Subject: Self-driving floor cleaners for public buildings

Our purchasing office buys for libraries, town halls and clinics. Night cleaners are hard to find, so we plan a framework tender for a self-driving floor cleaner that sweeps, vacuums and dust-mops hard floors. We expect to call off 2,000 a year for four years. A later lot may ask for wet cleaning in the same body.

It works among furniture and visitors. With its handle stowed it may be 750 mm long, 750 mm wide and 950 mm high, and it may weigh 75 kg. It should sweep a path of at least 550 mm and cover 1,000 m² an hour for three hours on one charge, at a mean draw of 400 W. Our floors have 1:12 ramps and door sills up to 12 mm.

It must hold 5 litres of fine dust and also take litter such as gravel and paper clips. Clinics need exhaust air filtered to H13, and no more than 65 dB(A) at 1 m. A drink spilled on top must not stop it.

Caretakers will wheel a dead machine away by hand, so the grip must stand a push of 250 N. People will lean on the top with 300 N. Emptying must need no tools, and the battery must be exchangeable with the machine standing.

Our charging docks are already ordered. They have two sprung contacts on the centre line, 615 and 650 mm above the floor, which reach up to 80 mm in over a machine's base and give 29.2 V at 15 A.

The machine must meet IEC 63327. We cannot award above €9,000 each, delivered without dock, and bids are also scored on ten years of spare parts.

We understand that you build sheet-metal machines and mould plastics, have no welding shop, and do final assembly by hand.

## Design

## What the tender asks in numbers

I take 66 kg for the load cases.

- **Ramp:** 66 × 9.81 × 0.083 × 0.07 / 2 = 1.9 N m at each 140 mm drive wheel.
- **Energy:** 400 W for 3 h is 1,200 Wh. The dock's 29.2 V suits eight iron-phosphate cells in series, so the pack is 25.6 V, 50 Ah: 1,280 Wh.
- **Area:** a 656 mm path at 0.8 m/s gives 1,890 m²/h before overlap and turns.
- **Sill:** to climb 12 mm from rest, a 75 mm caster needs a push of 1.08 times its load. At 8 mm it needs 0.78.

## Where everything goes in 750 mm

| Choice | Taken | Rejected, and why |
|---|---|---|
| Drive wheels | At the tail, casters in front | Beside the roller: about 74 mm is left between deck and skirt; wheel, brake and arm need 94 |
| Motors | Hub servos | Geared motors inboard: they take the battery's room between the rails |
| Cleaning deck | Floats and lifts | Fixed: its end plates, 6 mm above the floor, would hit a 12 mm sill |
| Fan | Behind bag and filter | Ahead of them: all grit would pass the impeller |
| Frame | Folded steel, screwed | Welded tube: no welding shop |
| Skin | Injection-moulded | Thermoformed: trimming by hand, and bosses glued on |

The rails leave 276 mm between them, and the 250 mm wide, 13.5 kg battery stands there, low and close to the axle. The roller lies ahead of it, then the debris box and the casters. Bag and filter sit above the battery in a drawer that pulls out backward. The boards stand in front of the drawer, and computer, screen and the two forward cameras are in the head.

The price of this layout is turning room. On the spot, the outer brush tip sweeps a radius of about 600 mm round the axle's middle.

## Getting over sills without tipping

Each wheel hangs on a sprung arm with 10° of swing, which is 14 mm at the axle. The spring's 110 N acts at 133 mm and the wheel at 82 mm, so it presses the wheel down with 178 N.

The casters stand only 128 mm apart, as wide as they can swivel between the side brushes. Two anti-tip wheels therefore run 16 mm above the floor just behind the side brushes and catch a tilt after about 7°. Two tail wheels, 18 mm up, catch the machine when someone pulls the handle back.

A sill taken at speed may put an estimated 1,000 N on one caster. Between the rails that is 55 N m. A flat 84 mm strip of the 3 mm front plate would see about 425 MPa. Folded into a channel 40 mm high, it sees about 22 MPa from this bending. The rearward blow comes on top; I estimate 110 MPa in all.

## A deck that follows the floor

Two side brushes bring dirt in from 656 mm to a 400 mm roller. The roller throws litter into a box with a low rear wall, and suction takes the dust. Rubber lips close the hood behind and beside the roller.

The hood hangs on four parallel links. For cleaning, the actuator runs out and leaves the deck on two gauge wheels, free to move 10 mm down and 25 mm up. The same actuator lifts it 25 mm for transit. A 350 mm dust mop trails behind it and rises with it. The gauge wheels have three positions, 2 mm apart, to take up bristle wear.

| Axis | Needed | Given |
|---|---|---|
| Drive wheel | 1.9 N m on the ramp | 6.5 N m, 15 peak; brake 6 N m |
| Roller, 1,200 rpm | Bristle drag, to be measured | 0.75 N m, or 19 N at the tips |
| Side brush, 150 rpm | Bristle drag, to be measured | 0.7 N m, or 6 N at the tips |
| Deck lift | About 70 N (7 kg, estimated) | 250 N, self-locking |

The roller's 100 W motor drives through a 20:50 toothed belt. The drive end runs in two 6001 bearings. The other end has one, in a cover that comes off after a single thumb screw, so the roller can be cleared of hair.

## Air, noise and spills

Air goes through a 38 mm hose to a 6 L bag, an H13 cartridge and a 300 W fan. Everything before the fan is under suction, so leaks run inward; between filter and fan they would bypass the cartridge, so those joints need a leak test. The fan sits in rubber mounts inside a foam-lined muffler. The air leaves by 42 holes of 7 mm. At an estimated 28 L/s that is 17 m/s, which may be heard; more holes would slow it.

Foam seals the screen and the lid's seam. Kerbs ring the openings in the tray below, which drains away from the boards.

## Handle and top

The handle folds over the nose and rises through 150° to a grip height of 1.08 m. A sprung 6 mm pin locks each hub at both ends of the swing. Raised, 250 N at a lever of 0.366 m gives 92 N m, or 46 N m per lock.

The top stands on three aluminium bars between the head's side plates. A load of 300 N in the middle of one gives 300 × 320 / 4 = 24 N m, or 18 MPa in a bar 31.75 mm deep; 6061-T6 yields at about 240.

## Stopping

The stop button has two contacts. One drops the motors' contactor; the other drops the drivers' enable line and applies the wheel brakes. The computer isn't in either path. A pressure-sensing edge behind the skirt's front drops the contactor and applies the brakes on a touch.

The front drop sensors look 394 mm ahead of the casters. At 1.2 m/s and rated torque (186 N on 66 kg) the machine stops in 256 mm if the tyres grip, which leaves 0.11 s to react. That is too little at a stair, so the controller caps the speed at 0.8 m/s: 114 mm and 0.35 s. Braking takes load off the drive wheels, so the grip has to be tested. A lever behind the service door frees both brakes without power.

## How the pieces are made

The €9,000 limit settles where tooling money goes. It goes mainly into the skin, whose moulds serve 8,000 machines. The frame needs no dedicated tools, and motors, casters and sensors are stock units, which also helps with spare parts.

| Pieces | Material | Process, and what it asks |
|---|---|---|
| Frame | Steel S235, 2.3 and 3 mm | Laser and bend, zinc; clinch nuts, room at bends |
| Shells, ducts, dust chamber | ABS, about 2 to 4 mm | Injection moulding; draft, slides for side openings |
| Window; light band | PC; SAN | Injection moulding |
| Links, end cover | PA6-GF30 | Injection moulding; bearing seat milled |
| Roller hood | Aluminium 6063-T6 | Extrusion; screw ports and lip grooves in the section |
| Wheel arms | Aluminium 6061-T6 | Milled from flat bar |
| Handle tube; hubs | Aluminium 6063-T6; A380 | Bent; die-cast and bored |
| Spindles, roller stubs | Stainless 303 | Turned |
| Lips; seals | EPDM; foam | Extruded, moulded or die-cut |

Large mouldings have wide screw holes, because their shrinkage varies against the steel.

## Wiring, assembly and service

One cable way runs up through all decks ahead of the boards. Leads have slack loops at the wheels and deck, and the hose stretches as the deck moves.

Wheel units, deck and top are built on benches. The frame is closed over the deck, then skirt, tower and head follow. The boards stay open until every lead is plugged; the front shell then slides on and is held by two screws.

The drawer comes out without tools. Below it, four screws free the hatch over the battery, which lifts out by its handle.

## Check against the tender

| Target | Verdict |
|---|---|
| 750 × 750 × 950 mm | Met: 659 × 656 × 819, over bristles and stop button |
| 75 kg | To be weighed; the pieces add up to about 66 kg, over my first budget of 58 |
| 550 mm path | Met for sweeping: 656 mm. The mop wipes only 350; the buyer must be asked whether that will do |
| 1,000 m²/h | Open: 1,890 in theory at 0.8 m/s, but 0.656 × 0.2 × 3,600 = 472 near obstacles. The mix on a furnished floor has to be worked out, and turns tested |
| 3 h at 400 W | To be tested; 3.2 h with a new battery, under 3 h once it has lost 7%, so ageing calls for a larger pack. Fan, roller and side brushes alone are rated 430 W; the mean draw has to be worked out |
| 1:12 ramp | Met on torque and brake: 1.9 N m needed, 6.5 and 6 given |
| 12 mm sill | Not met: over about 8 mm it needs a run at 0.5 m/s, but near door posts it may do only 0.2. It must get a single 125 mm caster in the middle (75 × 12 / 8 = 112.5 at least), since two with 24 mm trail need 2 × (62.5 + 24) = 173 mm between them, not 128. The front plate has to rise over it; sideways tilt and the climb have to be tested |
| 5 L dust, litter | Dust met: 6 L bag. About 0.5 L for litter; pick-up of gravel and paper clips to be tested |
| H13, 65 dB(A), spill | Filter is H13; its seal, noise and spills to be tested |
| 250 N on grip | To be tested; raised, each pin's end presses its die-cast notch with about 2.4 kN (46 N m at 19 mm). That is 2,400 / (6 × 7) = 57 MPa, and A380 yields at about 160. With its casters blocked, the machine tips well before 250 N |
| 300 N on top | Bars met; sag of the panels to be tested |
| Emptying, battery exchange | Met: drawer and litter box come out by hand, the battery through the drawer's bay with the machine standing |
| Dock | Met: contacts at 615 and 650 mm, 68 mm in from the tail, of 80 allowed |
| IEC 63327 | To be tested |
| €9,000 | Not costed; served by the untooled frame and stock units. Parts, moulds, assembly and delivery must be priced before a bid |
| Ten years of spares | Not shown: the makers of motors, battery and electronics must first commit to supply |
| Later wet lot | Not shown: only blanks for filler and dock tube are drawn; room for tanks has to be found |

Known weak spots: with the casters blocked, about 120 N on the raised grip lifts the drive wheels, and a backward pull of about 80 N lifts the casters. A 1:12 ramp takes only 66 × 9.81 × 0.083 = 54 N and some rolling drag. A label on the lid tells caretakers to free the brakes first, and at a sill to stow the handle and lift the nose by its grip, 0.47 m ahead of the axle (80 × 1.08 / 0.47 = 184 N, to be tried). The tipping stays open: a lower locking position for the grip has to be worked out. The safety edge alone stops the machine only from about 0.25 m/s, so speed near obstacles is held to 0.2 m/s. Flanks and tail have no touch sensing, so the safety edge must go right round; its way past the service panel has to be worked out.

The model that follows doesn't have the single caster, the longer edge, the lower grip position or the larger pack yet, and the first three hold up release. The speed cap must be set before any run near stairs.

design.py (build123d, millimetres) builds the pieces and their assembly, and ends with product, the parts list, where each made piece names the folder of its shop programs. Its other words: bodies: what moves as one, the first standing still; joins: how the copies of a body hold; joints: a tree, each at 0 in the pose drawn; stops: copies that meet at the end of a range; loops: pins that close a linkage; couples: gears, screws, belts and cables; rolls: how it runs on the floor; springs: their two ends; cables: drawn only; order: each copy with the way it comes from, and how far; show: about six seconds of the product at work; along: threaded on before the wire is fixed; slings: cloth or cord fast to two bodies; in_place: wound, tied or threaded where it sits; limbs: a latch, tab or flap that bends as part of its piece; carries: the load of its use; yearly: how many are made in a year; spec: the ratings, loads, sizes and flows of such a product; drives: what moves each axis; tools: tool points with their payload. Part 1 of 5:

FILE: design.py
"""Self-driving floor cleaner: side brushes, roller, vacuum and dust mop.

X is forward, Y left, Z up, from the floor under the middle of the skirt. Body and frame pieces are
drawn in these body coordinates; pieces that are used twice, and bought ones, have their own origin.
"""
import math
from functools import cache

from build123d import *


# ---- Skin. Rows: height, tail, nose, half width, rear and front corner radius
SKIRT = ((35, -303, 315, 287, 113, 114), (164, -299, 311, 284, 111, 111), (180, -298, 310, 282, 118, 118), (248, -294, 303, 268, 171, 168))
WAIST = ((280, -297, 302, 270, 178, 173), (571, -236, 245, 214, 131, 108))
HEAD = ((583, -233, 243, 212, 128, 103), (767, -236, 247, 215, 131, 106))
END_CROWN, SIDE_CROWN = 3000, 8000
SEAM_X, DRAWER_X = -9, -16
WALL, SKIRT_WALL, LINER_WALL, LINER_RIM, WINDOW_WALL, GLUE = 3, 3.5, 3, 2.5, 3.5, 0.1
HEM_Z, SKIRT_TOP, WAIST_TOP, HEAD_Z, BAND_Z = SKIRT[0][0], SKIRT[-1][0], WAIST[-1][0], HEAD[0][0], HEAD[-1][0]
NOTCH = ((HEM_Z - 1, 120, 112), (65, 146, 144))  # cut-outs over the side brushes: height, from x, from y
PANEL = ((-128, 30), (-126, 170, 12), (8, 170, 10), (35, 231, 10), (192, 231, 28), (195, 30))
SLOT_Z, LINER_REAR, LINER_STEP, LINER_TOP, LINER_RIBS = SKIRT_TOP + LINER_RIM, 272, 279, 289, 297
FRONT_HEM, DRAWER_HEM, DRAWER_TOP = 290, 275, 567
SILL_TOP, BAND_DECK, BAND_TOP, BAND_R, TOP_Z = 604, 787, 797, 10.5, 800
LID_SEAM, DOOR_X, DOOR_HEM, DOOR_TOP, SEAM_GAP = 62, 135, 287, 544, 1.8
SCOOP_X, SCOOP_Y, SCOOP_Z = -214, 25, 785  # room for a finger under the lid's tail
STRIP_INSET, STRIP_Z = 12.2, (778, 788)
PULL_X, PULL_Z, PULL_FLOOR, PULL_BAR, DRAWER_DIP = (-196, -100), (477, 510), 167, 11, 4
SONAR_HOLE, SONAR_LOW, SONAR_HIGH = 24, 344, 631
SCREEN_X, SCREEN_SIZE, STOP_AT = 146, (106, 168), (160, 152)  # the screen's case takes a standard 7 inch panel, 100 x 165
CONTACT_Z, CONTACT_SIZE = (615, 650), (41, 18)
DOCK_EYE_Z, DOCK_WINDOW, DOCK_LENS_D = 206, (124, 66), 20
VENT_Z, VENT_D, VENT_PITCH = 263, 7, 14
SPRUE_AT, SCANNER_WAY = (10, 12), 20  # the scanner's way passes a USB plug
SCANNER_X, SCANNER_R, FIN_R, FIN_ANGLE = 230, 18, (27, 42), 20  # two fins guard the scanner, edge on to its beam
PULL_FRAME, DOOR_BEAD = (6, 0.7), (18, 1)  # width, and depth or height
LID_BAR_X, LID_BAR, LID_RIB_PITCH = (-92, 22, 101), (7.938, 31.75), 33
SEAM_RIB_X, SIDE_RIB_X = (74, 83), 138  # the cap's cross ribs, behind and beside the screen
SEAL_T, SEAL_Z, LEDGE_X, SCREEN_FLANGE = 3, BAND_TOP - 2.1, LID_SEAM - 5.5, 7  # the top's foam seals and their seats
SPEAKER_X, SLIT_Z = -65, (735, 745)
NOSE = ((232, 566), (279, 516), (250, 487))  # the camera hood seen from the side
NOSE_Z, BEACON_Z = (498, 545), 749

# ---- Handle
HUB_X, HUB_Z, HANDLE_Y = -162, 716, 238
TUBE_D, TUBE_WALL, GRIP_D = 31.75, 2, 39
TUBE_START, HANDLE_KNEE, HANDLE_DROP, HANDLE_SLOPE = 26, 234, 269, 38
KNEE_R, CORNER_R, GRIP_LEG = 150, 80, 120
CROSS_SCREW_X, BOSS_FACE, BUTTON_STROKE, HANDLE_SWING = 66, 216.5, 8, 150  # stroke and swing
CROSS_SEAT, NUT_SEAT = 19.2, -17.7
LOCK_PIN_Y, SPINDLE_END, SPINDLE_FLOOR, PLUNGER_Y = 220.7, 236, 184, 210
SPINDLE_FLANGE_D, SPINDLE_FLANGE_T, SPINDLE_PILOT, LOCK_SLOT = 47, 4, 20, 6.05
WAVE_D, WAVE_BORE, WAVE_H = 32, 25.5, 1.8  # a wave washer in each hub, as fitted; its friction brakes the handle between its locks

# ---- Frame
PLATE, SHEET = 3.04, 2.28
FRAME_Y, FLANGE_Y, BOLT_Y = 138, 164, 155.5
FLOOR_Z, FRONT_Z = 37, 100
CHASSIS_TOP = SKIRT_TOP - SKIRT_WALL
CHASSIS_Z, CHASSIS_TAIL, APRON_Y = CHASSIS_TOP - PLATE, -274, 252
HEAD_PLATE_TOP = WAIST_TOP - WALL
TOWER_TOP, TRAY_FLOOR = HEAD_PLATE_TOP - SHEET, WAIST_TOP + WALL
BULKHEAD_X, BOARD_PANEL_X, CHEEK_Y, CAMERA_X, CAMERA_Z = -8, 126, 160, 213, 724
TOWER_FOOT = (-145, 92)
CAMERA_DEPTHS, EYE_SPANS, EYE_R, CAMERA_SEAL = (25, 24), (60, 0), 8, 6  # depth camera and colour camera
LOOM_X, LOOM_SIZE = 166, (36, 200)  # the cable way through all decks
BATTERY_X, BATTERY = -183, (140, 250, 200)
BATTERY_TOP, TIE_Z = FLOOR_Z + SHEET + BATTERY[2], CHASSIS_Z - 8
HATCH_X, HATCH_Y, HATCH_WALL, HATCH_PLAY, HATCH_LAP = (-268, -95), 130.5, 2.5, 0.7, 4.5  # the battery's way out, under the drawer
RAIL_TAIL, RAIL_NOSE, FRONT_X, HOOK_X, HOOK_DEPTH = -288, 224, 104, -134, 6
BUMPER_X, BUMPER_INSET = 146, SKIRT_WALL + 12
FRONT_DROP, DROP_RAKE, SIDE_DROP, REAR_DROP = (226, 168, 322), 45, (121, 258, FRONT_Z + PLATE), (-268, 209, 129)
BEAM_X, BEAM_H, BEAM_SEAT, BEAM_EAR = (136, 220), 40, 120, 26  # the front plate's channel over the casters, and where the rails hold it

# ---- Running gear
AXLE_X, WHEEL_Y, WHEEL_R, WHEEL_W = -192, 211, 70, 44
PIVOT_X, ARM_Z, ARM_W, ARM_H, ARM_SWING = -274, 77, 31.75, 25.4, 10
ARM_Y = FRAME_Y + PLATE + 1.2 + ARM_W / 2
ARM_AXLE, ARM_STOP, ARM_SPRING, ARM_ENDS = AXLE_X - PIVOT_X, 112, 133, (-12, 150)
CLAMP_PITCH, CLAMP_T, SHAFT_D, SHAFT_FLATS, SPRING_POCKET, SPRING_LENGTH = 32, 4.76, 15, 12, 4, 60
SPRING_Z = ARM_Z + ARM_H / 2 - SPRING_POCKET
CLIP_Y = ARM_Y + ARM_W / 2 + 1.2
CASTER_X, CASTER_Y, CASTER_R, TRAIL = 178, 64, 37.5, 24  # as far out as they can swivel between the side brushes
STEP_H = 15  # anti-tip and tail wheels pass above a step of this height; from rest the casters climb only about 8
ANTI_TIP_X, ANTI_TIP_Y, ANTI_TIP_R, ANTI_TIP_W, ANTI_TIP_GAP = 116, 219, 25, 16, STEP_H + 1
TAIL_Y, TAIL_R, TAIL_W, TAIL_GAP = 183.8, 14, 10, STEP_H + 3
TAIL_LEG_W, TAIL_LEG_T, TAIL_STUD = 24, 4.76, 5
WHEEL_LEAD_Y, RELEASE_ARM, RELEASE_STOP, RELEASE_SWING = 178.5, 30, 30, 70  # the brake's lever and cable stop, from the axle; the hand lever's swing
GUARD_T, GUARD_Y, GUARD_TOP = 1.52, WHEEL_LEAD_Y + 6, 148
BRUSH_X, BRUSH_Y, BRUSH_R, BRUSH_PIN_Z, BRUSH_SCREW_Z = 238, 210, 118, 69, 88

# ---- Cleaning deck
ROLLER_X, ROLLER_Z, ROLLER_R, ROLLER_END = -50, 40, 40, 201.6
HOOD_Y, HOOD_TOP, BOX_X, BOX_Z = 205, 89.5, (28, 86), (27, 82)
BOX_SILL, BOX_LEDGE, BOX_PLAY, BOX_CHAMFER, BOX_GRIP = 54, 2, 1.5, 11, 30
PLATE_Y = HOOD_Y + PLATE
PORTS = ((-88, 75), (-11.5, 91), (93, 80), (93, 46))
REAR_LIP, INLET_FLAP = (-96, 22, 0, 22), (22, 27, 40, 32)  # bead centre, lean and reach
SIDE_LIP, SIDE_LIP_Z, SIDE_LIP_HOLES, ROLLER_GATE = (75, 16, 2), 0.5, (56, 12), 76
SKID = ((-117, 21, 5), (-80, 6, 20), (48, 6, 20), (86, 20, 10), (100, 37, 10))  # the end plates' lower edge, which rides over a sill
GAUGE_R, GAUGE_W = 12, 7
GAUGE_HOLES = [(40 - 9 * k, GAUGE_R + 2 * k) for k in range(3)]  # each sets the roller 2 lower as it wears
BELT_Y, BELT_CENTRES, BELT_PITCH, PULLEY_TEETH = 229.75, 84.3, 3, (20, 50)
MOTOR_Z = ROLLER_Z + BELT_CENTRES
LIFT, DECK_DROP, LINK_FRAME_X, LINK_DECK_X, LINK_Z = 25, 10, 102, 12, (135, 195)
LINK_ANGLE = math.degrees(math.atan2(LIFT / 2, LINK_FRAME_X - LINK_DECK_X))
LINK_LENGTH = math.hypot(LIFT / 2, LINK_FRAME_X - LINK_DECK_X)
LINK_DROP = math.degrees(math.asin((LIFT / 2 + DECK_DROP) / LINK_LENGTH)) - LINK_ANGLE
SLEEVE_D, SLEEVE_HEAD, FRAME_SLEEVE, DECK_SLEEVE = 14, 2, 25, 10
EAR_Y = FRAME_Y + PLATE + FRAME_SLEEVE - DECK_SLEEVE
LIFT_X, LIFT_Y, LIFT_PIN_Z, ROD_D = 48, -10, 142, 16
SHOE, SHOE_LENGTH, SHOE_FLANGE, LUG_Y = 16, 5.4, 2, LIFT_Y + ROD_D / 2 + 2.6
DOG_Y, KNOB_Z = 195, 96.5
MOP_X, MOP_Y, MOP_T, TAPE_T = (-282, -202), 180, 4, 1
MOP_PIN_X, MOP_PIN_Z, MOP_SWING = -110, (28, 62), (-1.5, 7)  # hinge pin and stop pin; droop and rise
MOP_Z = MOP_T + 2 * TAPE_T

# ---- Air path
DUCT_X, DUCT_Y, DUCT_Z, HOSE_BORE, FILTER_NECK = 52, 62, 478, 38, 32
CHAMBER_X, CHAMBER_Y, CHAMBER_Z, CHAMBER_WALL = (-208, -24), 120, (285, 538), 4
PORT_X, PORT_DEPTH, PORT_SEAL, ELBOW_SEAL = -12, 18.3, 6.35, 0.8
FAN_Z, FAN_D, FAN_LENGTH, MUFFLER_D, MUFFLER_TOP = LINER_TOP + 10, 72, 120, 111, 432
FAN_LEAD_D, FAN_LEAD_Z, DRAWER_SKID_Y = 6, FAN_Z + 18, 85
CATCH_X, LATCH_ROOT, LATCH_LIFT = -255, -204, 4.5

# ---- Boards
STANDOFF, PCB, VOLTS = 10, 2, 25.6
BOARD_X = BOARD_PANEL_X - SHEET + STANDOFF
BOARDS = {"power": (365, 200, 120), "control": (490, 200, 100)}  # height of the middle, width, height

X, Y, Z = Vector(1, 0, 0), Vector(0, 1, 0), Vector(0, 0, 1)
SIDES = (1, -1)
CUT, KEEP, TOOL = Mode.SUBTRACT, Mode.INTERSECT, Mode.PRIVATE


def at(x, y, z, way=Z):
    """A place whose z axis points along way."""
    way = Vector(way).normalized()
    return Plane((x, y, z), Y if abs(way.X) > 0.999 else X - way * way.X, way).location


def lean(depth, degrees=1):
    return abs(depth) * math.tan(math.radians(degrees))


def polar(r, degrees):
    return r * math.cos(math.radians(degrees)), r * math.sin(math.radians(degrees))


# ---- Places
HINGE_DEPTH, HINGE_SEAM, HINGE_FACE, HINGE_SWING = 17, 30, 4, 100  # concealed hinges
DOOR_LEAN = math.degrees(math.atan2(WAIST[0][3] - WAIST[1][3], WAIST[1][0] - WAIST[0][0]))
DOOR_FRAME = Pos(DOOR_X + HINGE_SEAM, 1.5 - WAIST[0][3], WAIST[0][0]) * Rot(90 - DOOR_LEAN, 0, 0) * Pos(0, 0, -HINGE_DEPTH)
DOOR_HINGES = [DOOR_FRAME * Pos(0, v, 0) for v in (108, 222)]
LID_HINGES = [Pos(LID_SEAM + 26, s * 122, TOP_Z - HINGE_DEPTH) for s in SIDES]
HUBS = [at(HUB_X, 0, HUB_Z, Y * s) for s in SIDES]
LOCK_ANGLE, SPINDLE_BOLTS = HANDLE_SWING / 2, (38, range(0, 360, 60))
SPINDLES = [hub * Rot(0, 0, -90 - s * LOCK_ANGLE) for hub, s in zip(HUBS, SIDES)]
KNUCKLES = [hub * Pos(0, 0, HANDLE_Y) for hub in HUBS]
GRIP_PLACE = Pos(HUB_X + HANDLE_KNEE, 0, HUB_Z) * Rot(0, HANDLE_SLOPE, 0) * Pos(HANDLE_DROP, 0, 0)
ARMS = [Pos(PIVOT_X, s * ARM_Y, ARM_Z) for s in SIDES]
WHEELS = [Plane((AXLE_X, s * WHEEL_Y, WHEEL_R), -X * s, Y * s).location for s in SIDES]
LEAD_GUARDS = [Pos(AXLE_X, s * ARM_Y, ARM_Z + ARM_H / 2) * Rot(0, 0, 90 - 90 * s) for s in SIDES]
EDGE_CLIPS = [Pos(AXLE_X - s * u, s * WHEEL_LEAD_Y, GUARD_TOP) * Rot(0, 0, 90 - 90 * s) for s in SIDES for u in (0, RELEASE_ARM)]
TAIL_LEGS = [Pos(PIVOT_X, s * TAIL_Y, 0) * Rot(0, 0, 90 - 90 * s) for s in SIDES]
TAIL_WHEELS = [leg * at(0, TAIL_LEG_T, TAIL_R + TAIL_GAP, Y) for leg in TAIL_LEGS]
CASTERS = [Pos(CASTER_X, s * CASTER_Y, 0) for s in SIDES]
ANTI_TIPS = [at(ANTI_TIP_X, s * ANTI_TIP_Y, ANTI_TIP_R + ANTI_TIP_GAP, Y * s) for s in SIDES]
GAUGES = [at(x, s * PLATE_Y, z, Y * s) for x, z in GAUGE_HOLES for s in SIDES]
LINKS = [Pos(LINK_FRAME_X, s * (FRAME_Y + PLATE), z) * Rot(0, -LINK_ANGLE, 0) * at(0, 0, 0, Y * s) for s in SIDES for z in LINK_Z]
LINK_EYE = Pos(-LINK_LENGTH, 0, FRAME_SLEEVE - DECK_SLEEVE)
BRUSHES = [Pos(BRUSH_X, s * BRUSH_Y, 0) for s in SIDES]
ROLLER_ENDS = [at(ROLLER_X, 0, ROLLER_Z, Y * s) for s in SIDES]
DRIVE_END, IDLE_END = ROLLER_ENDS
BEARINGS = [DRIVE_END * Pos(0, 0, HOOD_Y), DRIVE_END * Pos(0, 0, HOOD_Y + 8), IDLE_END * Pos(0, 0, HOOD_Y + 4)]
ROLLER_MOTOR = at(ROLLER_X, 0, MOTOR_Z, Y)
ELBOWS = [Pos(DUCT_X, s * DUCT_Y, DUCT_Z) for s in SIDES]
FAN = Pos(DUCT_X, -DUCT_Y, 0)
SCANNER = Pos(SCANNER_X, 0, SLOT_Z)
DROP_AHEAD = (-Z).rotate(Axis.Y, -DROP_RAKE)
DROP_SENSORS = [at(x, s * y, z, way) for (x, y, z), way in ((FRONT_DROP, DROP_AHEAD), (SIDE_DROP, -Z), (REAR_DROP, -Z)) for s in SIDES]
SENSOR_ARMS = [Pos(p.position) * Rot(0, 0, 90 - 90 * s) for p, s in zip(DROP_SENSORS[2:], SIDES)]
BUMPER_SWITCH = Pos(CASTER_X, 0, FRONT_Z + PLATE)
SWITCHGEAR = [at(62, -FRAME_Y - SHEET, z, -Y) for z in (478, 415, 350, 518)]  # fuse, main switch, contactor, brake release
SPEAKERS = [at(SPEAKER_X, s * (CHEEK_Y + PLATE), SLIT_Z[0] + 5, Y * s) for s in SIDES]
COMPUTER = Pos(-40, 0, HEAD_PLATE_TOP + WALL)
CAMERAS = [at(CAMERA_X, y, CAMERA_Z, X) for y in (0, 78)]
DOCK_EYE, DOCK_LENS = (at(x, 0, DOCK_EYE_Z, -X) for x in (CHASSIS_TAIL, -295.8))
BOARD_PLACES = {name: at(BOARD_X, 0, z, X) for name, (z, w, h) in BOARDS.items()}
BOARD_HOLES = {name: [(u * (w / 2 - 6), v * (h / 2 - 6)) for u in (-1, 0, 1) for v in SIDES] for name, (z, w, h) in BOARDS.items()}
PANEL_MAGNETS = [at(x, -APRON_Y, z, -Y) for x, z in ((-112, 55), (101, 55), (-100, 148), (90, 200))]
BATTERY_LEADS, BOWDEN_Y = (-108, -94, -80), 192
BATTERY_PLUG = Pos(BATTERY_X + BATTERY[0] / 2 - 16, BATTERY_LEADS[1], BATTERY_TOP - 22)
LID_BARS = [Pos(x, 0, BAND_DECK - LID_BAR[1] / 2) for x in LID_BAR_X]
SIDE_LIPS = [at(ROLLER_X, HOOD_Y, SIDE_LIP_Z, -Y), at(ROLLER_X, SIDE_LIP[2] - PLATE_Y, SIDE_LIP_Z, -Y)]
BOX_END = at(sum(BOX_X) / 2, BOX_PLAY - HOOD_Y, BOX_Z[1], -Y - Z * lean(1))
TIES = [Pos(x, y, TIE_Z) for x, y in (*((10, y) for y in (*BATTERY_LEADS, 24)),
                                      *((x, s * y) for x, y in ((-165, WHEEL_LEAD_Y), (0, WHEEL_LEAD_Y), (-100, BOWDEN_Y), (0, BOWDEN_Y)) for s in SIDES))]
MOP_PINS = [at(MOP_PIN_X, 0, z, Y * s) for z in MOP_PIN_Z for s in SIDES]


# ---- Features. In a builder each adds to or cuts the piece; with TOOL it only returns its solid.
def outline(corners):
    """A polygon; a corner (x, y, r) is rounded."""
    with BuildSketch() as sketch:
        points = [c[:2] for c in corners]
        turning = sum(a[0] * b[1] - a[1] * b[0] for a, b in zip(points, points[1:] + points[:1]))
        Polygon(*(points if turning > 0 else points[::-1]), align=None)
        for x, y, r in (c for c in corners if len(c) > 2 and c[2]):
            fillet(sketch.vertices().sort_by_distance((x, y, 0))[0], r)
    return sketch.sketch


def rectangle(x0, x1, y0, y1, r=0):
    return outline([(x0, y0, r), (x1, y0, r), (x1, y1, r), (x0, y1, r)])


def hexagon(across):
    return [polar(across / math.sqrt(3), angle) for angle in range(0, 360, 60)]


def pad(sketch, axis, start, end, mode=Mode.ADD, draft=0):
    """Extrudes a sketch of (y, z), (x, z) or (x, y) along X, Y or Z; draft narrows it toward the end."""
    plane = {"X": Plane.YZ.offset(start), "Y": Plane.XZ.offset(-start), "Z": Plane.XY.offset(start)}[axis]
    depth = (end - start) * (-1 if axis == "Y" else 1)
    face = plane * (outline(sketch) if isinstance(sketch, (list, tuple)) else sketch).face()
    way = plane.z_dir * math.copysign(1, depth)
    solid = Solid.extrude(face, way * abs(depth))
    if draft:
        sides = [f for f in solid.faces() if abs(f.normal_at().dot(way)) < 0.5]
        solid = solid.draft(sides, Plane(plane.origin, z_dir=way), draft)
    return apply(solid, mode)


def apply(solids, mode=Mode.ADD):
    if mode != TOOL:
        add(solids, mode=mode)
    return solids


def block(x0, x1, y0, y1, z0, z1, mode=Mode.ADD):
    corner = Plane((min(x0, x1), min(y0, y1), min(z0, z1)))
    return apply(Solid.make_box(abs(x1 - x0), abs(y1 - y0), abs(z1 - z0), corner), mode)


def turned(profile, places=Pos(), mode=Mode.ADD):
    """Revolves a profile of (r, z) about the z axis of each place."""
    solid = Solid.revolve(Plane.XZ * outline(profile).face(), 360, Axis.Z)
    return apply(places * solid if isinstance(places, Location) else [p * solid for p in places], mode)


def rod(d, start, end, places=Pos(), mode=Mode.ADD, draft=0):
    """A boss, pin or hole along the z axis of each place; draft narrows it toward the end."""
    return turned([(0, start), (d / 2, start), (d / 2 - lean(end - start, draft), end), (0, end)], places, mode)


def ring(outer, bore, start, end, places=Pos(), mode=Mode.ADD):
    return turned([(bore / 2, start), (outer / 2, start), (outer / 2, end), (bore / 2, end)], places, mode)


def flange(corner, end, web, leg, height, t, angle=90):
    """A bend of inner radius t and its leg, along the outer corner line from corner to end. The web stops where the bend starts."""
    setback, (u, v), (du, dv) = lean(t, angle / 2), polar(height, 180 - angle), polar(t, 90 - angle)
    section = outline([(2 * setback + 1, 0), (0, 0, 2 * t), (u, v), (u + du, v + dv), (setback, t, t), (2 * setback + 1, t)])
    add(Solid.extrude(Plane(corner, web, web.cross(leg)) * section.face(), Vector(end) - Vector(corner)))


def holes(*names, tapped=False, depth=14, wide=False):
    """Clearance or tapped holes for the named sets of screws. Wide ones let a large moulding's shrinkage vary on the steel frame."""
    clear = {3: 4.1, 4: 5.1, 5: 6.6} if wide else {2.9: 3.4, 3: 3.4, 3.5: 4.1, 4: 4.5, 5: 5.5, 6: 6.6}
    for name in names:
        d = screw_size(name)[1]
        rod(d if tapped else clear[d], 0.5, -depth, SCREWS[name][1], CUT)


def bosses(name, face, root, rib=0):
    """Bosses for a set of thread-forming screws, from face down to root under each head; a rib through them seats a hinge's leaf."""
    rod(2 * screw_size(name)[1], -face, -root, heads(name), draft=-1)
    if rib:
        add([place * pad(rectangle(-rib / 2, rib / 2, -0.9, 0.9), "Z", -face, -root, TOOL, draft=-0.6) for place in heads(name)])
    pilots(name, face)


def pilots(name, face):
    kind, d, length = screw_size(name)
    rod(0.8 * d, -face, -length - 0.7, heads(name), CUT, draft=0.6)


def nut_holes(sheet):
    for d, (shank, body, height) in CLINCH.items():
        for place in (place for holder, place in NUTS[d] if holder == sheet):
            rod(shank, 0.5, -PLATE - 0.5, place, CUT)


# ---- The skin's surfaces
def row_at(rows, z):
    a, b = next((pair for pair in zip(rows, rows[1:]) if z <= pair[1][0]), rows[-2:])
    return [u + (v - u) * (z - a[0]) / (b[0] - a[0]) for u, v in zip(a, b)]


def plan(z, tail, nose, half, rear_r, front_r, inset=0):
    """The body's outline at one height: crowned ends and sides, joined by round corners."""
    side, quarters = Vector(SEAM_X, half - SIDE_CROWN, z), []
    for s, tip, r in ((1, nose, front_r), (-1, tail, rear_r)):
        end, centre = Vector(tip - s * END_CROWN, 0, z), Vector(tip - s * r, half - r, z)
        for _ in range(8):
            centre.Y = side.Y + math.sqrt((SIDE_CROWN - r) ** 2 - (centre.X - side.X) ** 2)
            centre.X = end.X + s * math.sqrt((END_CROWN - r) ** 2 - centre.Y ** 2)
        a, b = (centre - end).normalized(), (centre - side).normalized()
        quarters.append([centre + way.normalized() * (r - inset) for way in (a, a + b, b)])
    left = [*quarters[0], Vector(SEAM_X, half - inset, z), *quarters[1][::-1]]
    points = [*left, Vector(tail + inset, 0, z), *(Vector(p.X, -p.Y, z) for p in left[::-1]), Vector(nose - inset, 0, z), left[0]]
    return Wire([Edge.make_three_point_arc(*points[i:i + 3]) for i in range(0, 16, 2)])


@cache
def tier(rows, z0, z1, inset=0.0, top_inset=None):
    """The solid inside a tier's skin between two heights, set in by inset."""
    creases = [r[0] for r in rows[1:-1] if z0 < r[0] < z1]
    insets = [inset] * (len(creases) + 1) + [inset if top_inset is None else top_inset]
    return Solid.make_loft([plan(*row_at(rows, z), t) for z, t in zip((z0, *creases, z1), insets)], ruled=True)


def on_skin(rows, x, y, z, inset=0.0, upright=False):
    """The place on a tier's skin that is nearest to a point, looking outward."""
    low, high = (plan(*row_at(rows, h), inset).closest_points(Vertex(x, y, h))[0] for h in (z, z + 1))
    out = (plan(*row_at(rows, z), inset - 1).closest_points(Vertex(*low))[0] - low).normalized()
    return at(*low, out if upright else out + Z * out.dot(low - high))


def standing(place):
    """A place that looks outward, with its y axis up."""
    return Plane(place.position, Z.cross(place.z_axis.direction), place.z_axis.direction)


FRONT_SONARS = [on_skin(WAIST, x, s * y, SONAR_LOW) for x, y in ((189, 250), (292, 111)) for s in SIDES]
HEAD_SONARS = [on_skin(HEAD, x, s * y, SONAR_HIGH) for x, y in ((-59, 216), (-238, 73)) for s in SIDES]
BEACON = on_skin(HEAD, -240, 0, BEACON_Z)
PULL_BARS = [standing(on_skin(WAIST, -153, s * 220, PULL_Z[1], WALL + GLUE, True)).location for s in SIDES]


def leaf_screws(hinges, x):
    return [h * at(x, s * 14, HINGE_FACE - 2.5, -Z) for h in hinges for s in SIDES]


def ears(places, pitch, thickness, along=X):
    return [p * Pos(along * s * pitch / 2 + Z * thickness) for p in places for s in SIDES]


def bolt_circle(place, d, angles, z=0, way=Z):
    return [place * at(*polar(d / 2, a), z, way) for a in angles]


# ---- Screws: the standard, and the place of each head. Machine screws have a locking patch. Only the band, slot, liner and cross screws show
SCREWS = {
    "Tray screw": ("ISO7380 M5x10", [at(RAIL_TAIL + 10, s * 119, FLOOR_Z, -Z) for s in SIDES]),
    "Front plate screw": ("ISO7380 M5x10", [at(x, s * BOLT_Y, FRONT_Z, -Z) for x in (154, 212) for s in SIDES]),
    "Beam screw": ("ISO7380 M6x12", [at(BEAM_X[1] - 16, s * (FRAME_Y + PLATE), FRONT_Z + BEAM_H - BEAM_EAR / 2, Y * s) for s in SIDES]),
    "Caster screw": ("ISO7380 M6x12", [c * at(u * 24, v * 24, FRONT_Z - 3, -Z) for c in CASTERS for u in SIDES for v in SIDES]),
    "Gearmotor screw": ("ISO7380 M4x8", [p for b in BRUSHES for p in bolt_circle(b, 35, (45, 135, 225, 315), FRONT_Z, -Z)]),
    "Drop sensor screw": ("ISO7380 M3x6", ears(DROP_SENSORS, 32, 2.5, Y)),
    "Bumper screw": ("ISO7380 M3x6", ears([BUMPER_SWITCH], 46, 2.5)),
    "Arm stop screw": ("ISO4762 M6x12", [a * at(ARM_STOP, -s * ARM_W / 2, 0, -Y * s) for a, s in zip(ARMS, SIDES)]),
    "Clamp screw": ("ISO4762 M6x16", [a * at(ARM_AXLE + s * CLAMP_PITCH / 2, 0, WHEEL_R - SHAFT_FLATS / 2 - CLAMP_T - ARM_Z, -Z) for a in ARMS for s in SIDES]),
    "Sensor arm screw": ("ISO7380 M3x6", [arm * Pos(0, y, PLATE) for arm in SENSOR_ARMS for y in (-80, -58)]),
    "Lead guard screw": ("ISO7380 M6x10", ears(LEAD_GUARDS, CLAMP_PITCH, GUARD_T)),
    "Tail leg screw": ("ISO7380 M3x8", [leg * Pos(0, y, REAR_DROP[2] + PLATE) for leg in TAIL_LEGS for y in (-26, -14)]),
    "Hatch screw": ("ISO7380 M4x12", [at(x, s * 105, CHASSIS_TOP + SHEET + HATCH_WALL) for x in (HATCH_X[0] + 6.5, HATCH_X[1] - 6.5) for s in SIDES]),
    "Chassis screw": ("ISO7380 M5x10", [at(x, s * BOLT_Y, CHASSIS_TOP) for x in (-225, 192) for s in SIDES]),
    "Actuator screw": ("ISO7380 M4x10", [at(LIFT_X + u * 15, LIFT_Y + y, CHASSIS_TOP) for u in SIDES for y in (15, -45)]),
    "Dock camera screw": ("ISO7380 M3x5", ears([DOCK_EYE], 38, 2)),
    "Skirt screw": ("ISO7380 M5x12", [at(x, s * y, SLOT_Z) for x, y in ((-215, 185), (-100, 215), (2, 215)) for s in SIDES]),
    "Slot screw": ("TAPPING 2.9x16", [at(5, s * 257.2, 268, Y * s) for s in SIDES]),
    "Liner screw": ("ISO7380 M3x10", [at(x, s * y, SLOT_Z) for x, y in ((268, 90), (150, 205)) for s in SIDES]),
    "Scanner screw": ("ISO7380 M3x12", [SCANNER * Pos(u * 12, v * 28, 3) for u in SIDES for v in SIDES]),
    "Tower screw": ("ISO7380 M5x12", [at(x, s * BOLT_Y, CHASSIS_TOP + SHEET) for x in (-130, -30, 78) for s in SIDES]),
    "Bulkhead screw": ("ISO7380 M4x8", [at(BULKHEAD_X + 15, s * (FRAME_Y + SHEET), z, Y * s) for z in (315, 545) for s in SIDES]),
    "Board panel screw": ("ISO7380 M4x8", [at(BOARD_PANEL_X - 15, s * (FRAME_Y + SHEET), z, Y * s) for z in (315, 535) for s in SIDES]),
    "Runner screw": ("ISO7380 M4x10", [at(x, s * (FRAME_Y - 4), 520, -Y * s) for x in (-130, -30) for s in SIDES]),
    "Switchgear screw": ("ISO7380 M4x10", ears(SWITCHGEAR, 64, 4)),
    "Board screw": ("ISO7380 M3x6", [BOARD_PLACES[b] * Pos(u, v, PCB) for b in BOARDS for u, v in BOARD_HOLES[b]]),
    "Elbow screw": ("ISO7380 M4x10", ears([at(BULKHEAD_X + SHEET + ELBOW_SEAL, s * DUCT_Y, DUCT_Z, X) for s in SIDES], 68, 4)),
    "Muffler screw": ("TAPPING 3.5x13", bolt_circle(FAN, 124, (60, 120, 240, 300), LINER_TOP + 4)),
    "Head plate screw": ("ISO7380 M4x8", [at(x, s * 124, HEAD_PLATE_TOP) for x in (-125, -30, 90) for s in SIDES]),
    "Head tray screw": ("ISO7380 M4x8", [at(x, s * y, WAIST_TOP) for x, y in ((116, 176), (203, 108)) for s in SIDES]),
    "Front shell screw": ("ISO7380 M4x12", [at(24, s * 195, TOWER_TOP, -Z) for s in SIDES]),
    "Lid bar screw": ("ISO7380 M4x12", [bar * at(0, s * (CHEEK_Y + PLATE), z, Y * s) for bar in LID_BARS for z in (-11, -1) for s in SIDES]),
    "Cheek screw": ("ISO7380 M4x8", [at(x, s * 147, HEAD_PLATE_TOP + PLATE) for x in (-125, -30, 65) for s in SIDES]),
    "Computer screw": ("ISO7380 M4x10", [COMPUTER * Pos(u * 60, v * 68, 2) for u in SIDES for v in SIDES]),
    "Mast screw": ("ISO7380 M4x10", [at(CAMERA_X - 16, s * 30, HEAD_PLATE_TOP + WALL + SHEET) for s in SIDES]),
    "Camera screw": ("ISO7380 M3x6", [c * at(s * pitch / 2, 0, -SHEET, -Z) for c, pitch in zip(CAMERAS, (45, 20)) for s in SIDES]),
    "Speaker screw": ("ISO7380 M3x6", ears(SPEAKERS, 66, 2.5)),
    "Head screw": ("TAPPING 3.5x13", [at(x, s * y, HEAD_Z + WALL) for x, y in ((-25, 196), (-150, 188), (-218, 40)) for s in SIDES]),
    "Band screw": ("TAPPING 2.9x9.5", [on_skin(HEAD, x, s * y, 578.5, WALL, True) for x, y in ((13, 215), (245, 68)) for s in SIDES]),
    "Spindle screw": ("ISO4762 M5x12", [p for h in SPINDLES for p in bolt_circle(h, *SPINDLE_BOLTS, CHEEK_Y + PLATE + SPINDLE_FLANGE_T)]),
    "Top screw": ("ISO7380 M3x8", [at(x, s * 176, BAND_DECK + WALL) for x in (-110, 25) for s in SIDES]),
    "Cap screw": ("TAPPING 2.9x9.5", [at(x, s * y, BAND_DECK, -Z) for x, y in ((105, 182), (215, 100)) for s in SIDES]),
    "Screen screw": ("TAPPING 2.9x9.5", [at(SCREEN_X + u * 35, s * (SCREEN_SIZE[1] / 2 + SCREEN_FLANGE + 4), TOP_Z - 12, -Z) for u in SIDES for s in SIDES]),
    "Lid hinge screw": ("TAPPING 2.9x9.5", leaf_screws(LID_HINGES, -14)),
    "Lid screw": ("TAPPING 2.9x9.5", leaf_screws(LID_HINGES, -46)),
    "Stay screw": ("TAPPING 2.9x9.5", [at(-170, s * 60, BAND_DECK, -Z) for s in SIDES]),
    "Door hinge screw": ("TAPPING 2.9x9.5", leaf_screws(DOOR_HINGES, -14)),
    "Door screw": ("TAPPING 2.9x9.5", leaf_screws(DOOR_HINGES, -46)),
    "Drawer screw": ("TAPPING 3.5x13", [at(-220, y, DRAWER_TOP) for y in (-80, -27, 27, 80)]),
    "Latch screw": ("TAPPING 2.9x9.5", [at(-180, s * 10, CHAMBER_Z[0] - 3, -Z) for s in SIDES]),
    "Cross screw": ("ISO7380 M5x40", [k * Pos(CROSS_SCREW_X, 0, CROSS_SEAT) for k in KNUCKLES]),
    "Hood screw": ("ISO7380 M5x12", [at(x, s * PLATE_Y, z, Y * s) for x, z in PORTS for s in SIDES]),
    "Carrier screw": ("ISO7380 M4x8", [*(at(LINK_DECK_X + u * 10, s * y, HOOD_TOP + PLATE) for y in (112, 130) for u in SIDES for s in SIDES), at(LIFT_X, LUG_Y + 14, HOOD_TOP + PLATE)]),
    "Spigot screw": ("ISO7380 M3x8", ears([Pos(DUCT_X, DUCT_Y, HOOD_TOP)], 62, 3.5, Y)),
    "Housing screw": ("ISO7380 M3x6", bolt_circle(DRIVE_END, 45, (30, 150, 270), PLATE_Y + 3)),
    "Motor screw": ("ISO7380 M4x10", bolt_circle(ROLLER_MOTOR, 38.9, (45, 135, 225, 315), PLATE_Y)),
    "Guard screw": ("ISO7380 M3x6", [at(ROLLER_X + s * 40, PLATE_Y + 2.5, 112, Y) for s in SIDES]),
    "Left lip screw": ("ISO7380 M3x6", ears([SIDE_LIPS[0] * Pos(0, SIDE_LIP_HOLES[1])], SIDE_LIP_HOLES[0], SIDE_LIP[2])),
    "Right lip screw": ("TAPPING 2.9x9.5", ears([SIDE_LIPS[1] * at(0, SIDE_LIP_HOLES[1], 0, -Z)], SIDE_LIP_HOLES[0], 0)),
    "Frame pivot screw": ("ISO4762 M6x35", [link * Pos(0, 0, FRAME_SLEEVE + SLEEVE_HEAD) for link in LINKS]),
    "Deck pivot screw": ("ISO4762 M6x20", [link * LINK_EYE * Pos(0, 0, DECK_SLEEVE + SLEEVE_HEAD) for link in LINKS]),
    "Mop hinge screw": ("ISO7380 M5x12", [pin * Pos(0, 0, PLATE_Y) for pin in MOP_PINS[:2]]),
    "Mop stop screw": ("ISO7380 M5x12", [pin * Pos(0, 0, PLATE_Y) for pin in MOP_PINS[2:]]),
}


def screw_size(name):
    kind, size = SCREWS[name][0].split()
    return kind, *map(float, size.lstrip("M").split("x"))


def heads(name):
    return SCREWS[name][1]


# ---- Self-clinching nuts, wherever a sheet is thinner than its screw
CLINCH = {4: (5.4, 7.9, 2), 5: (6.4, 8.7, 2), 6: (8.7, 11, 4)}  # thread: shank, body, height
# screws, the sheet that holds their nuts ({}: left or right), and the depth of its back under the heads
CLINCHED = (("Tray screw", "{} rail", PLATE + SHEET), ("Hatch screw", "Chassis plate", HATCH_WALL + SHEET + PLATE), ("Front plate screw", "{} rail", 2 * PLATE),
            ("Chassis screw", "{} rail", 2 * PLATE), ("Tower screw", "{} rail", SHEET + 2 * PLATE), ("Caster screw", "Front plate", 3 + PLATE), ("Beam screw", "Front plate", 2 * PLATE),
            ("Skirt screw", "Chassis plate", LINER_RIM + SKIRT_WALL + PLATE), ("Bulkhead screw", "Bulkhead", 2 * SHEET), ("Elbow screw", "Bulkhead", 4 + ELBOW_SEAL + SHEET),
            ("Board panel screw", "Board panel", 2 * SHEET), ("Runner screw", "{} tower", 4 + SHEET), ("Switchgear screw", "{} tower", 4 + SHEET),
            ("Head plate screw", "{} tower", 2 * SHEET), ("Head tray screw", "Head plate", WALL + SHEET), ("Cheek screw", "Head plate", PLATE + SHEET),
            ("Computer screw", "Head plate", 2 + WALL + SHEET), ("Mast screw", "Head plate", WALL + 2 * SHEET), ("Spindle screw", "{} cheek", SPINDLE_FLANGE_T + PLATE),
            ("Frame pivot screw", "{} rail", SLEEVE_HEAD + FRAME_SLEEVE + PLATE), ("Deck pivot screw", "Deck carrier", SLEEVE_HEAD + DECK_SLEEVE + PLATE))
NUTS = {d: [(sheet.format("Left" if head.position.Y > 0 else "Right"), head * at(0, 0, -depth, -Z))
            for name, sheet, depth in CLINCHED if screw_size(name)[1] == d for head in heads(name)] for d in CLINCH}
NUTS[5] += [(f"{hand} rail", arm * Pos(ARM_SPRING, 0, SPRING_Z + SPRING_LENGTH + PLATE - ARM_Z)) for hand, arm in zip(("Left", "Right"), ARMS)]
NUTS[6] += [("Access plate", at(ROLLER_X, -HOOD_Y, KNOB_Z, Y)), *(("Front plate", axle * at(0, 0, -PLATE, -Z)) for axle in ANTI_TIPS)]
SHELL_INSERTS = [head * Pos(0, 0, -SHEET - WALL) for head in heads("Front shell screw")]


# ======== Skin: injection-moulded ABS, 3 to 3.5 mm, drawn along Z unless said
def brush_notches(grow=0):
    return [Solid.make_loft([(Pos(0, 0, z + grow) * rectangle(x, 500, s * y, s * 500)).wire() for z, x, y in NOTCH], ruled=True) for s in SIDES]


def panel_opening(grow=0):
    edge = outline(PANEL).wire()
    return pad(Face(edge.offset_2d(grow, Kind.INTERSECTION) if grow else edge), "Y", -240, -500, TOOL)


def dock_opening(grow=0, draft=0):
    """Flat above and below, with ends that are arcs of one circle."""
    with BuildSketch() as barrel:
        Circle(DOCK_WINDOW[0] / 2 + grow)
        Rectangle(2 * DOCK_WINDOW[0], DOCK_WINDOW[1] + 2 * grow, mode=KEEP)
        fillet(barrel.vertices().filter_by(lambda v: abs(v.Y) > 1), 12 + grow)
    return pad(Pos(0, DOCK_EYE_Z) * barrel.sketch, "X", -288, -400, TOOL, draft)


def deck_ways(grow=0):
    """Ways for the tower's feet, the cables and the hose"""
    x0, x1, gap = *TOWER_FOOT, 2.5 + grow
    feet = [rectangle(x0 - gap, x1 + gap, s * (FRAME_Y - gap), s * (FLANGE_Y + gap), gap) for s in SIDES]
    with BuildSketch() as hose:
        with Locations((DUCT_X, DUCT_Y)):
            Circle(28 + grow)
    return [*feet, loom_way(LOOM_X, grow), hose.sketch]


def loom_way(x, grow=0):
    """In steel it is grown, so that the cables touch only plastic edges."""
    length, width = (v / 2 + grow for v in LOOM_SIZE)
    return rectangle(x - length, x + length, -width, width, 8 + grow)


def hatch_outline(grow=0):
    return rectangle(HATCH_X[0] - grow, HATCH_X[1] + grow, -HATCH_Y - grow, HATCH_Y + grow, 18 + grow)


def make_skirt(drilled=True):
    with BuildPart() as skirt:
        add(tier(SKIRT, HEM_Z, SKIRT_TOP))
        add(tier(SKIRT, HEM_Z - 1, CHASSIS_TOP, SKIRT_WALL), mode=CUT)
        for opening in (*brush_notches(), panel_opening(), dock_opening()):
            add(opening, mode=CUT)
        for way in (*deck_ways(), hatch_outline(HATCH_PLAY)):
            pad(way, "Z", CHASSIS_TOP - 1, SKIRT_TOP + 1, CUT)
        for x, y, z in (p.position for p in heads("Slot screw")):  # hollow lugs inside the liner's flanks
            s, top = math.copysign(1, y), z + 7
            add(pad(rectangle(x - 7, x + 7, y, y - s * 13.5), "Z", SKIRT_TOP - 1, top, TOOL, draft=0.55) & liner_body(LINER_WALL, SKIRT_TOP - 1))
            pad(rectangle(x - 4, x + 4, y - s * 5.3, y - s * 10.3, 1), "Z", CHASSIS_TOP, top - WALL, CUT, draft=1)
        rod(16, SKIRT_TOP - 1, LINER_REAR, Pos(*SPRUE_AT), draft=3)  # takes the sprue
        rod(16 - 2 * SKIRT_WALL, CHASSIS_TOP, LINER_REAR - SKIRT_WALL, Pos(*SPRUE_AT), CUT, draft=3)
        if drilled:
            rod(2.3, 0, -16, heads("Slot screw"), CUT)
        holes("Skirt screw", "Liner screw", "Scanner screw", wide=True)
        rod(SCANNER_WAY, 1, -12, SCANNER, CUT)
        rod(12, -1, 5, heads("Chassis screw") + heads("Actuator screw"), CUT)
    return skirt.part


def make_service_panel():
    """Drawn along Y. Four magnets hold it to the chassis."""
    with BuildPart() as panel:
        rod(14, 0, 40, PANEL_MAGNETS, draft=-0.7)
        add(tier(SKIRT, HEM_Z, SKIRT_TOP, 2), mode=KEEP)
        rod(8, 0, 40, PANEL_MAGNETS, CUT, draft=0.7)
        rod(10.1, 0, 3, PANEL_MAGNETS, CUT)
        add((tier(SKIRT, HEM_Z, SKIRT_TOP) & panel_opening(-0.8)) - tier(SKIRT, HEM_Z - 1, CHASSIS_TOP, WALL))
        add(brush_notches()[1], mode=CUT)
        pad([(-200, 30), (-200, HEM_Z + 0.01), (200, HEM_Z + 0.01), (200, 30)], "Y", -240, -300, CUT)
    return panel.part


def drawer_skids(x0, x1, inset, z0):
    """The dust chamber slides on them."""
    return [pad(Pos(0, s * DRAWER_SKID_Y) * rectangle(x0 + inset, x1 - inset, inset - 6, 6 - inset), "Z", z0, CHAMBER_Z[0] - inset, TOOL, draft=1.5) for s in SIDES]


def skid_lead_in(x):
    top = CHAMBER_Z[0]
    pad([(x, top - 1), (x + 12, top + 1), (x, top + 1)], "Y", -100, 100, CUT)


@cache
def liner_body(inset, z0):
    """The black core of the slot, cut back in front for the scanner's view. It is the fan's exhaust duct, so a wall rings every way and screw through it."""
    step = [(-61, -256, 6), (10, -256), (10, 256), (-61, 256, 6)]
    half = [(SEAM_X, 258, 6), (37, 258, 6), (62, 202, 10), (196, 124, 30)]
    front = [*half, (204, 0, 300), *((x, -y, r) for x, y, r in half[::-1])]
    body = tier(((SKIRT_TOP, *SKIRT[-1][1:]), (TOP_Z, *SKIRT[-1][1:])), z0, LINER_REAR - inset, 14 + inset, 15 + inset) & block(-400, 0, -400, 400, 0, 400, TOOL)
    for corners, top in ((step, LINER_STEP), (front, LINER_TOP)):
        edge = outline(corners).wire()
        body += pad(Face(edge.offset_2d(-inset) if inset else edge), "Z", z0, top - inset, TOOL, draft=1.5)
    body += drawer_skids(HATCH_X[1] + HATCH_LAP + 1, -30, inset, LINER_REAR - 4)
    body += rod(16 - 2 * inset, LINER_TOP - 4, LINER_RIBS - inset, Pos(*SPRUE_AT), TOOL, draft=3)  # takes the sprue
    wells = [pad(way, "Z", SKIRT_TOP - 2, LINER_TOP + 1, TOOL, draft=-1) for way in deck_ways(inset + 0.5)]
    return body - wells - rod(12 + 2 * inset, -5, LINER_TOP + 1 - SLOT_Z, heads("Skirt screw"), TOOL, draft=-1)


def vent_holes(way):
    """The fan's air leaves by these. The same slides form the seats of the slot screws."""
    if way == "-X":
        return rod(VENT_D, 0, 130, [at(-240, s * y, VENT_Z, -X) for s in SIDES for y in range(44, 190, 12)], TOOL)
    s = 1 if way == "+Y" else -1
    seat = turned([(0, -5), (1.7, -5), (1.7, 0), (3.5, 0), (3.5, 100), (0, 100)], heads("Slot screw")[s < 0], TOOL)
    return [seat, *rod(VENT_D, 0, 130, [at(-172 + k * VENT_PITCH, s * 235, VENT_Z, Y * s) for k in range(8)], TOOL)]

def make_slot_liner():
    with BuildPart() as liner:
        extrude(Face(plan(*SKIRT[-1], 2)), LINER_RIM, dir=Z)
        add(liner_body(0, SKIRT_TOP + 1))
        add(liner_body(LINER_WALL, SKIRT_TOP - 1), mode=CUT)
        for s in SIDES:  # ribs that back the hems of the front shell and the door
            for x in (8, 26):
                pad(rectangle(x - 1.2, x + 1.2, s * 236, s * 256), "Z", LINER_TOP - 1, LINER_RIBS, draft=1)
        fin = pad(rectangle(*FIN_R, -1.3, 1.3), "Z", 0, FRONT_HEM - SLOT_Z - 1, TOOL, draft=0.55)
        add([SCANNER * Rot(0, 0, s * FIN_ANGLE) * fin for s in SIDES])
        rod(7.6, -4.5, -15.5, heads("Muffler screw"), draft=1)
        pilots("Muffler screw", 4)
        for way in deck_ways():
            pad(way, "Z", SKIRT_TOP - 1, SLOT_Z, CUT)
        pad(hatch_outline(HATCH_PLAY), "Z", LINER_REAR - LINER_WALL, LINER_REAR + 1, CUT)
        skid_lead_in(HATCH_X[1] + HATCH_LAP + 1)
        rod(44, LINER_TOP - 5, LINER_TOP + 1, FAN, CUT)
        add([hole for way in ("-X", "+Y", "-Y") for hole in vent_holes(way)], mode=CUT)
        holes("Skirt screw", "Liner screw", "Scanner screw", wide=True)
        rod(SCANNER_WAY, 1, -12, SCANNER, CUT)
    return liner.part


def hatch_ridges(inset, z0):
    """The rear lengths of the drawer's skids, and the catch for its latch."""
    catch = pad(rectangle(CATCH_X - 8 + inset, CATCH_X - inset, inset - 20, 20 - inset), "Z", z0, LINER_STEP - inset, TOOL, draft=1)
    return [catch, *drawer_skids(HATCH_X[0], HATCH_X[1] + 3, inset, z0)]


def hatch_wells(wall, top):
    return rod(8.2 + 2 * wall, -wall, top - heads("Hatch screw")[0].position.Z, heads("Hatch screw"), TOOL, draft=-0.8)


def make_battery_hatch():
    """It shuts the exhaust duct over the battery."""
    top = LINER_REAR + HATCH_WALL
    with BuildPart() as hatch:
        pad(hatch_outline(HATCH_LAP), "Z", LINER_REAR, top)
        add([*hatch_ridges(0, top - 1), *hatch_wells(HATCH_WALL, top - 1)])
        add([*hatch_ridges(HATCH_WALL, LINER_REAR - 1), *hatch_wells(0, top + 1)], mode=CUT)
        skid_lead_in(HATCH_X[0])
        holes("Hatch screw")
    return hatch.part


def door_opening(gap=0):
    top = (DOOR_TOP - WAIST[0][0]) / math.cos(math.radians(DOOR_LEAN)) - gap / 2
    edge = SEAM_GAP / 2 - HINGE_SEAM - gap
    return DOOR_FRAME * pad([(-200, -40), (edge, -40), (edge, top, 12), (-200, top)], "Z", -5, 150, TOOL)


def nose_opening():
    return pad(rectangle(-44, 44, 502, 536, 3), "X", 235, 400, TOOL)


def make_front_shell(drilled=True):
    """Its upper flange slides in between head plate and head tray. Two screws from below lock it, so it comes off the boards with the head in place."""
    with BuildPart() as shell:
        add(tier(WAIST, FRONT_HEM, WAIST_TOP))
        add(tier(WAIST, FRONT_HEM - 1, HEAD_PLATE_TOP, WALL), mode=CUT)
        extrude(Face(plan(*WAIST[-1], 26)), 5, dir=-Z, mode=CUT)
        block(SEAM_X, 400, -400, 400, 0, TOP_Z, KEEP)
        add([door_opening(), nose_opening()], mode=CUT)
        if drilled:
            rod(SONAR_HOLE, 5, -8, FRONT_SONARS, CUT)
        pad([(SEAM_X, WAIST_TOP - 1), (SEAM_X + 8, WAIST_TOP + 1), (SEAM_X, WAIST_TOP + 1)], "Y", -300, 300, CUT)  # lead-in
        holes("Front shell screw", depth=7)
    return shell.part


def make_service_door():
    """Drawn square to its face."""
    with BuildPart() as door:
        add(tier(WAIST, DOOR_HEM - 2, WAIST_TOP) & door_opening(SEAM_GAP))
        add(tier(WAIST, DOOR_HEM - 3, HEAD_PLATE_TOP, WALL), mode=CUT)
        block(SEAM_X, 400, -400, 400, 0, TOP_Z, KEEP)
        rear, front, hem = SEAM_X - DOOR_X - HINGE_SEAM, -HINGE_SEAM - SEAM_GAP / 2, DOOR_HEM - WAIST[0][0]
        add(DOOR_FRAME * pad(rectangle(rear - 10, rear + 5, 118, 160, 4), "Z", 0, 30, TOOL), mode=CUT)  # finger notch
        add(DOOR_FRAME * pad([(-200, -10), (0, -10), (0, 40), (front, 40), (front, hem, 12), (-200, hem)], "Z", 0, 30, TOOL), mode=CUT)
        bead = rectangle(front - DOOR_BEAD[0], front, hem + 8, DOOR_TOP - WAIST[0][0] - 2, 7)
        add((DOOR_FRAME * pad(bead, "Z", HINGE_DEPTH - 2.5, HINGE_DEPTH + 2.5, TOOL, draft=45) & tier(WAIST, 270, 560, -DOOR_BEAD[1])) - tier(WAIST, 260, 570, 1))
        bosses("Door screw", 2.5, 14, 20)
        rod(2.1, -2.5, -12.5, heads("Door screw"), CUT, draft=0.6)  # cored down to the wall
    return door.part


def make_door_post():
    """Cemented inside the front shell."""
    with BuildPart() as post:
        add(DOOR_FRAME * pad(rectangle(-26, 6, 85, 245, 5), "Z", 0, 30, TOOL))
        add(tier(WAIST, FRONT_HEM, WAIST_TOP, WALL + 2.6), mode=CUT)
        bosses("Door hinge screw", 2.5, 14, 20)
        add(tier(WAIST, FRONT_HEM, WAIST_TOP, WALL + GLUE), mode=KEEP)
    return post.part


NOSE_FACE = at((NOSE[1][0] + NOSE[2][0]) / 2 + 4, 0, (NOSE[1][1] + NOSE[2][1]) / 2 + 4, X - Z) * Rot(0, 0, 90)


def nose_wedge(inset):
    edge = outline([NOSE[0], (*NOSE[1], 4), NOSE[2], (220, NOSE[2][1]), (220, NOSE[0][1])]).wire()
    sides = [(200, inset - 58), (300, inset - 46), (300, 46 - inset), (200, 58 - inset)]
    return pad(Face(edge.offset_2d(-inset) if inset else edge), "Y", -70, 70, TOOL) & pad(sides, "Z", 400, 600, TOOL)


def make_camera_hood():
    """Drawn along X. The camera looks down through its lower face."""
    with BuildPart() as hood:
        add(nose_wedge(0))
        add(nose_wedge(2.5), mode=CUT)
        add(tier(WAIST, 450, 600, -GLUE), mode=CUT)
        block(200, 300, -70, 70, *NOSE_Z, KEEP)
        z = NOSE_FACE.position.Z
        pad(rectangle(-38, 38, z - 4.5, z + 8, 3), "X", 255, 300, CUT)
    return hood.part


def pull_opening(side):
    """The right one runs up through the edge to take the filler flap."""
    return pad(rectangle(*PULL_X, PULL_Z[0], PULL_Z[1] if side > 0 else DRAWER_TOP + 4, 3), "Y", side * 165, side * 400, TOOL, draft=-0.55)


def pull_frame():
    """A shallow rebate frames the right pull and the filler flap."""
    w, depth = PULL_FRAME
    frame = pad(rectangle(PULL_X[0] - w, PULL_X[1] + w, PULL_Z[0] - w, DRAWER_TOP + 6, 5), "Y", -165, -400, TOOL, draft=-0.55)
    return frame - tier(WAIST, 440, 600, depth)


def drawer_crest(drop=0):
    """The room over the drawer's upper edge, which dips above the pulls and is rounded in front."""
    (x0, x1), top = PULL_X, DRAWER_TOP - drop
    dip = [(x0 - drop, top), (x0 + 2, top - DRAWER_DIP), (x1 - 2, top - DRAWER_DIP), (x1 + drop, top)]
    return pad([(-400, top), *dip, (DRAWER_X - drop, top, 10), (DRAWER_X - drop, top - 11), (100, top - 12), (100, 600), (-400, 600)], "Y", -400, 400, TOOL)


def make_drawer_shell():
    with BuildPart() as shell:
        add(tier(WAIST, DRAWER_HEM, DRAWER_TOP))
        add(tier(WAIST, DRAWER_HEM - 1, DRAWER_TOP - WALL, WALL), mode=CUT)
        extrude(Face(plan(*row_at(WAIST, DRAWER_TOP), 26)), 5, dir=-Z, mode=CUT)
        step = DRAWER_HEM + 7
        pad([(-400, 270), (-72, 270), (-59, step), (DRAWER_X, step), (DRAWER_X, WAIST_TOP), (-400, WAIST_TOP)], "Y", -400, 400, KEEP)
        add([drawer_crest(), *(pull_opening(s) for s in SIDES)], mode=CUT)
        add(pull_frame(), mode=CUT)
        holes("Drawer screw", depth=4)
    return shell.part


def pull_pocket(grow):
    return pad(rectangle(PULL_X[0] - 2 - grow, PULL_X[1] + 2 + grow, PULL_Z[0] - 2 - grow, PULL_Z[1] + 14 + grow, 6 + grow), "Y", 250, PULL_FLOOR - grow, TOOL, draft=1.5)


@cache
def make_left_pull():
    """Drawn along Y, cemented behind the shell."""
    with BuildPart() as pull:
        pad(rectangle(PULL_X[0] - 8, PULL_X[1] + 14, PULL_Z[0] - 14, DRAWER_TOP - 12, 6), "Y", 150, 250)
        add(tier(WAIST, 440, WAIST_TOP, WALL + 2.6), mode=CUT)
        add(pull_pocket(2.5))
        add(tier(WAIST, 440, WAIST_TOP, WALL + GLUE), mode=KEEP)
        add(pull_pocket(0), mode=CUT)
    return pull.part


def mirrored(piece):
    with BuildPart() as other:
        add(piece.mirror(Plane.XZ))
    return other.part


def make_right_pull():
    return mirrored(make_left_pull())


def pull_bar_band(outer, inner, low, high):
    """A band round the drawer's corner, between two depths under the shell; y is up and z points out."""
    r = row_at(WAIST, PULL_Z[1])[4] - WALL
    return turned([(r - depth - lean(1, 12) * v, v) for depth, v in ((outer, low), (outer, high), (inner, high), (inner, low))], at(0, 0, -r, Y), TOOL)
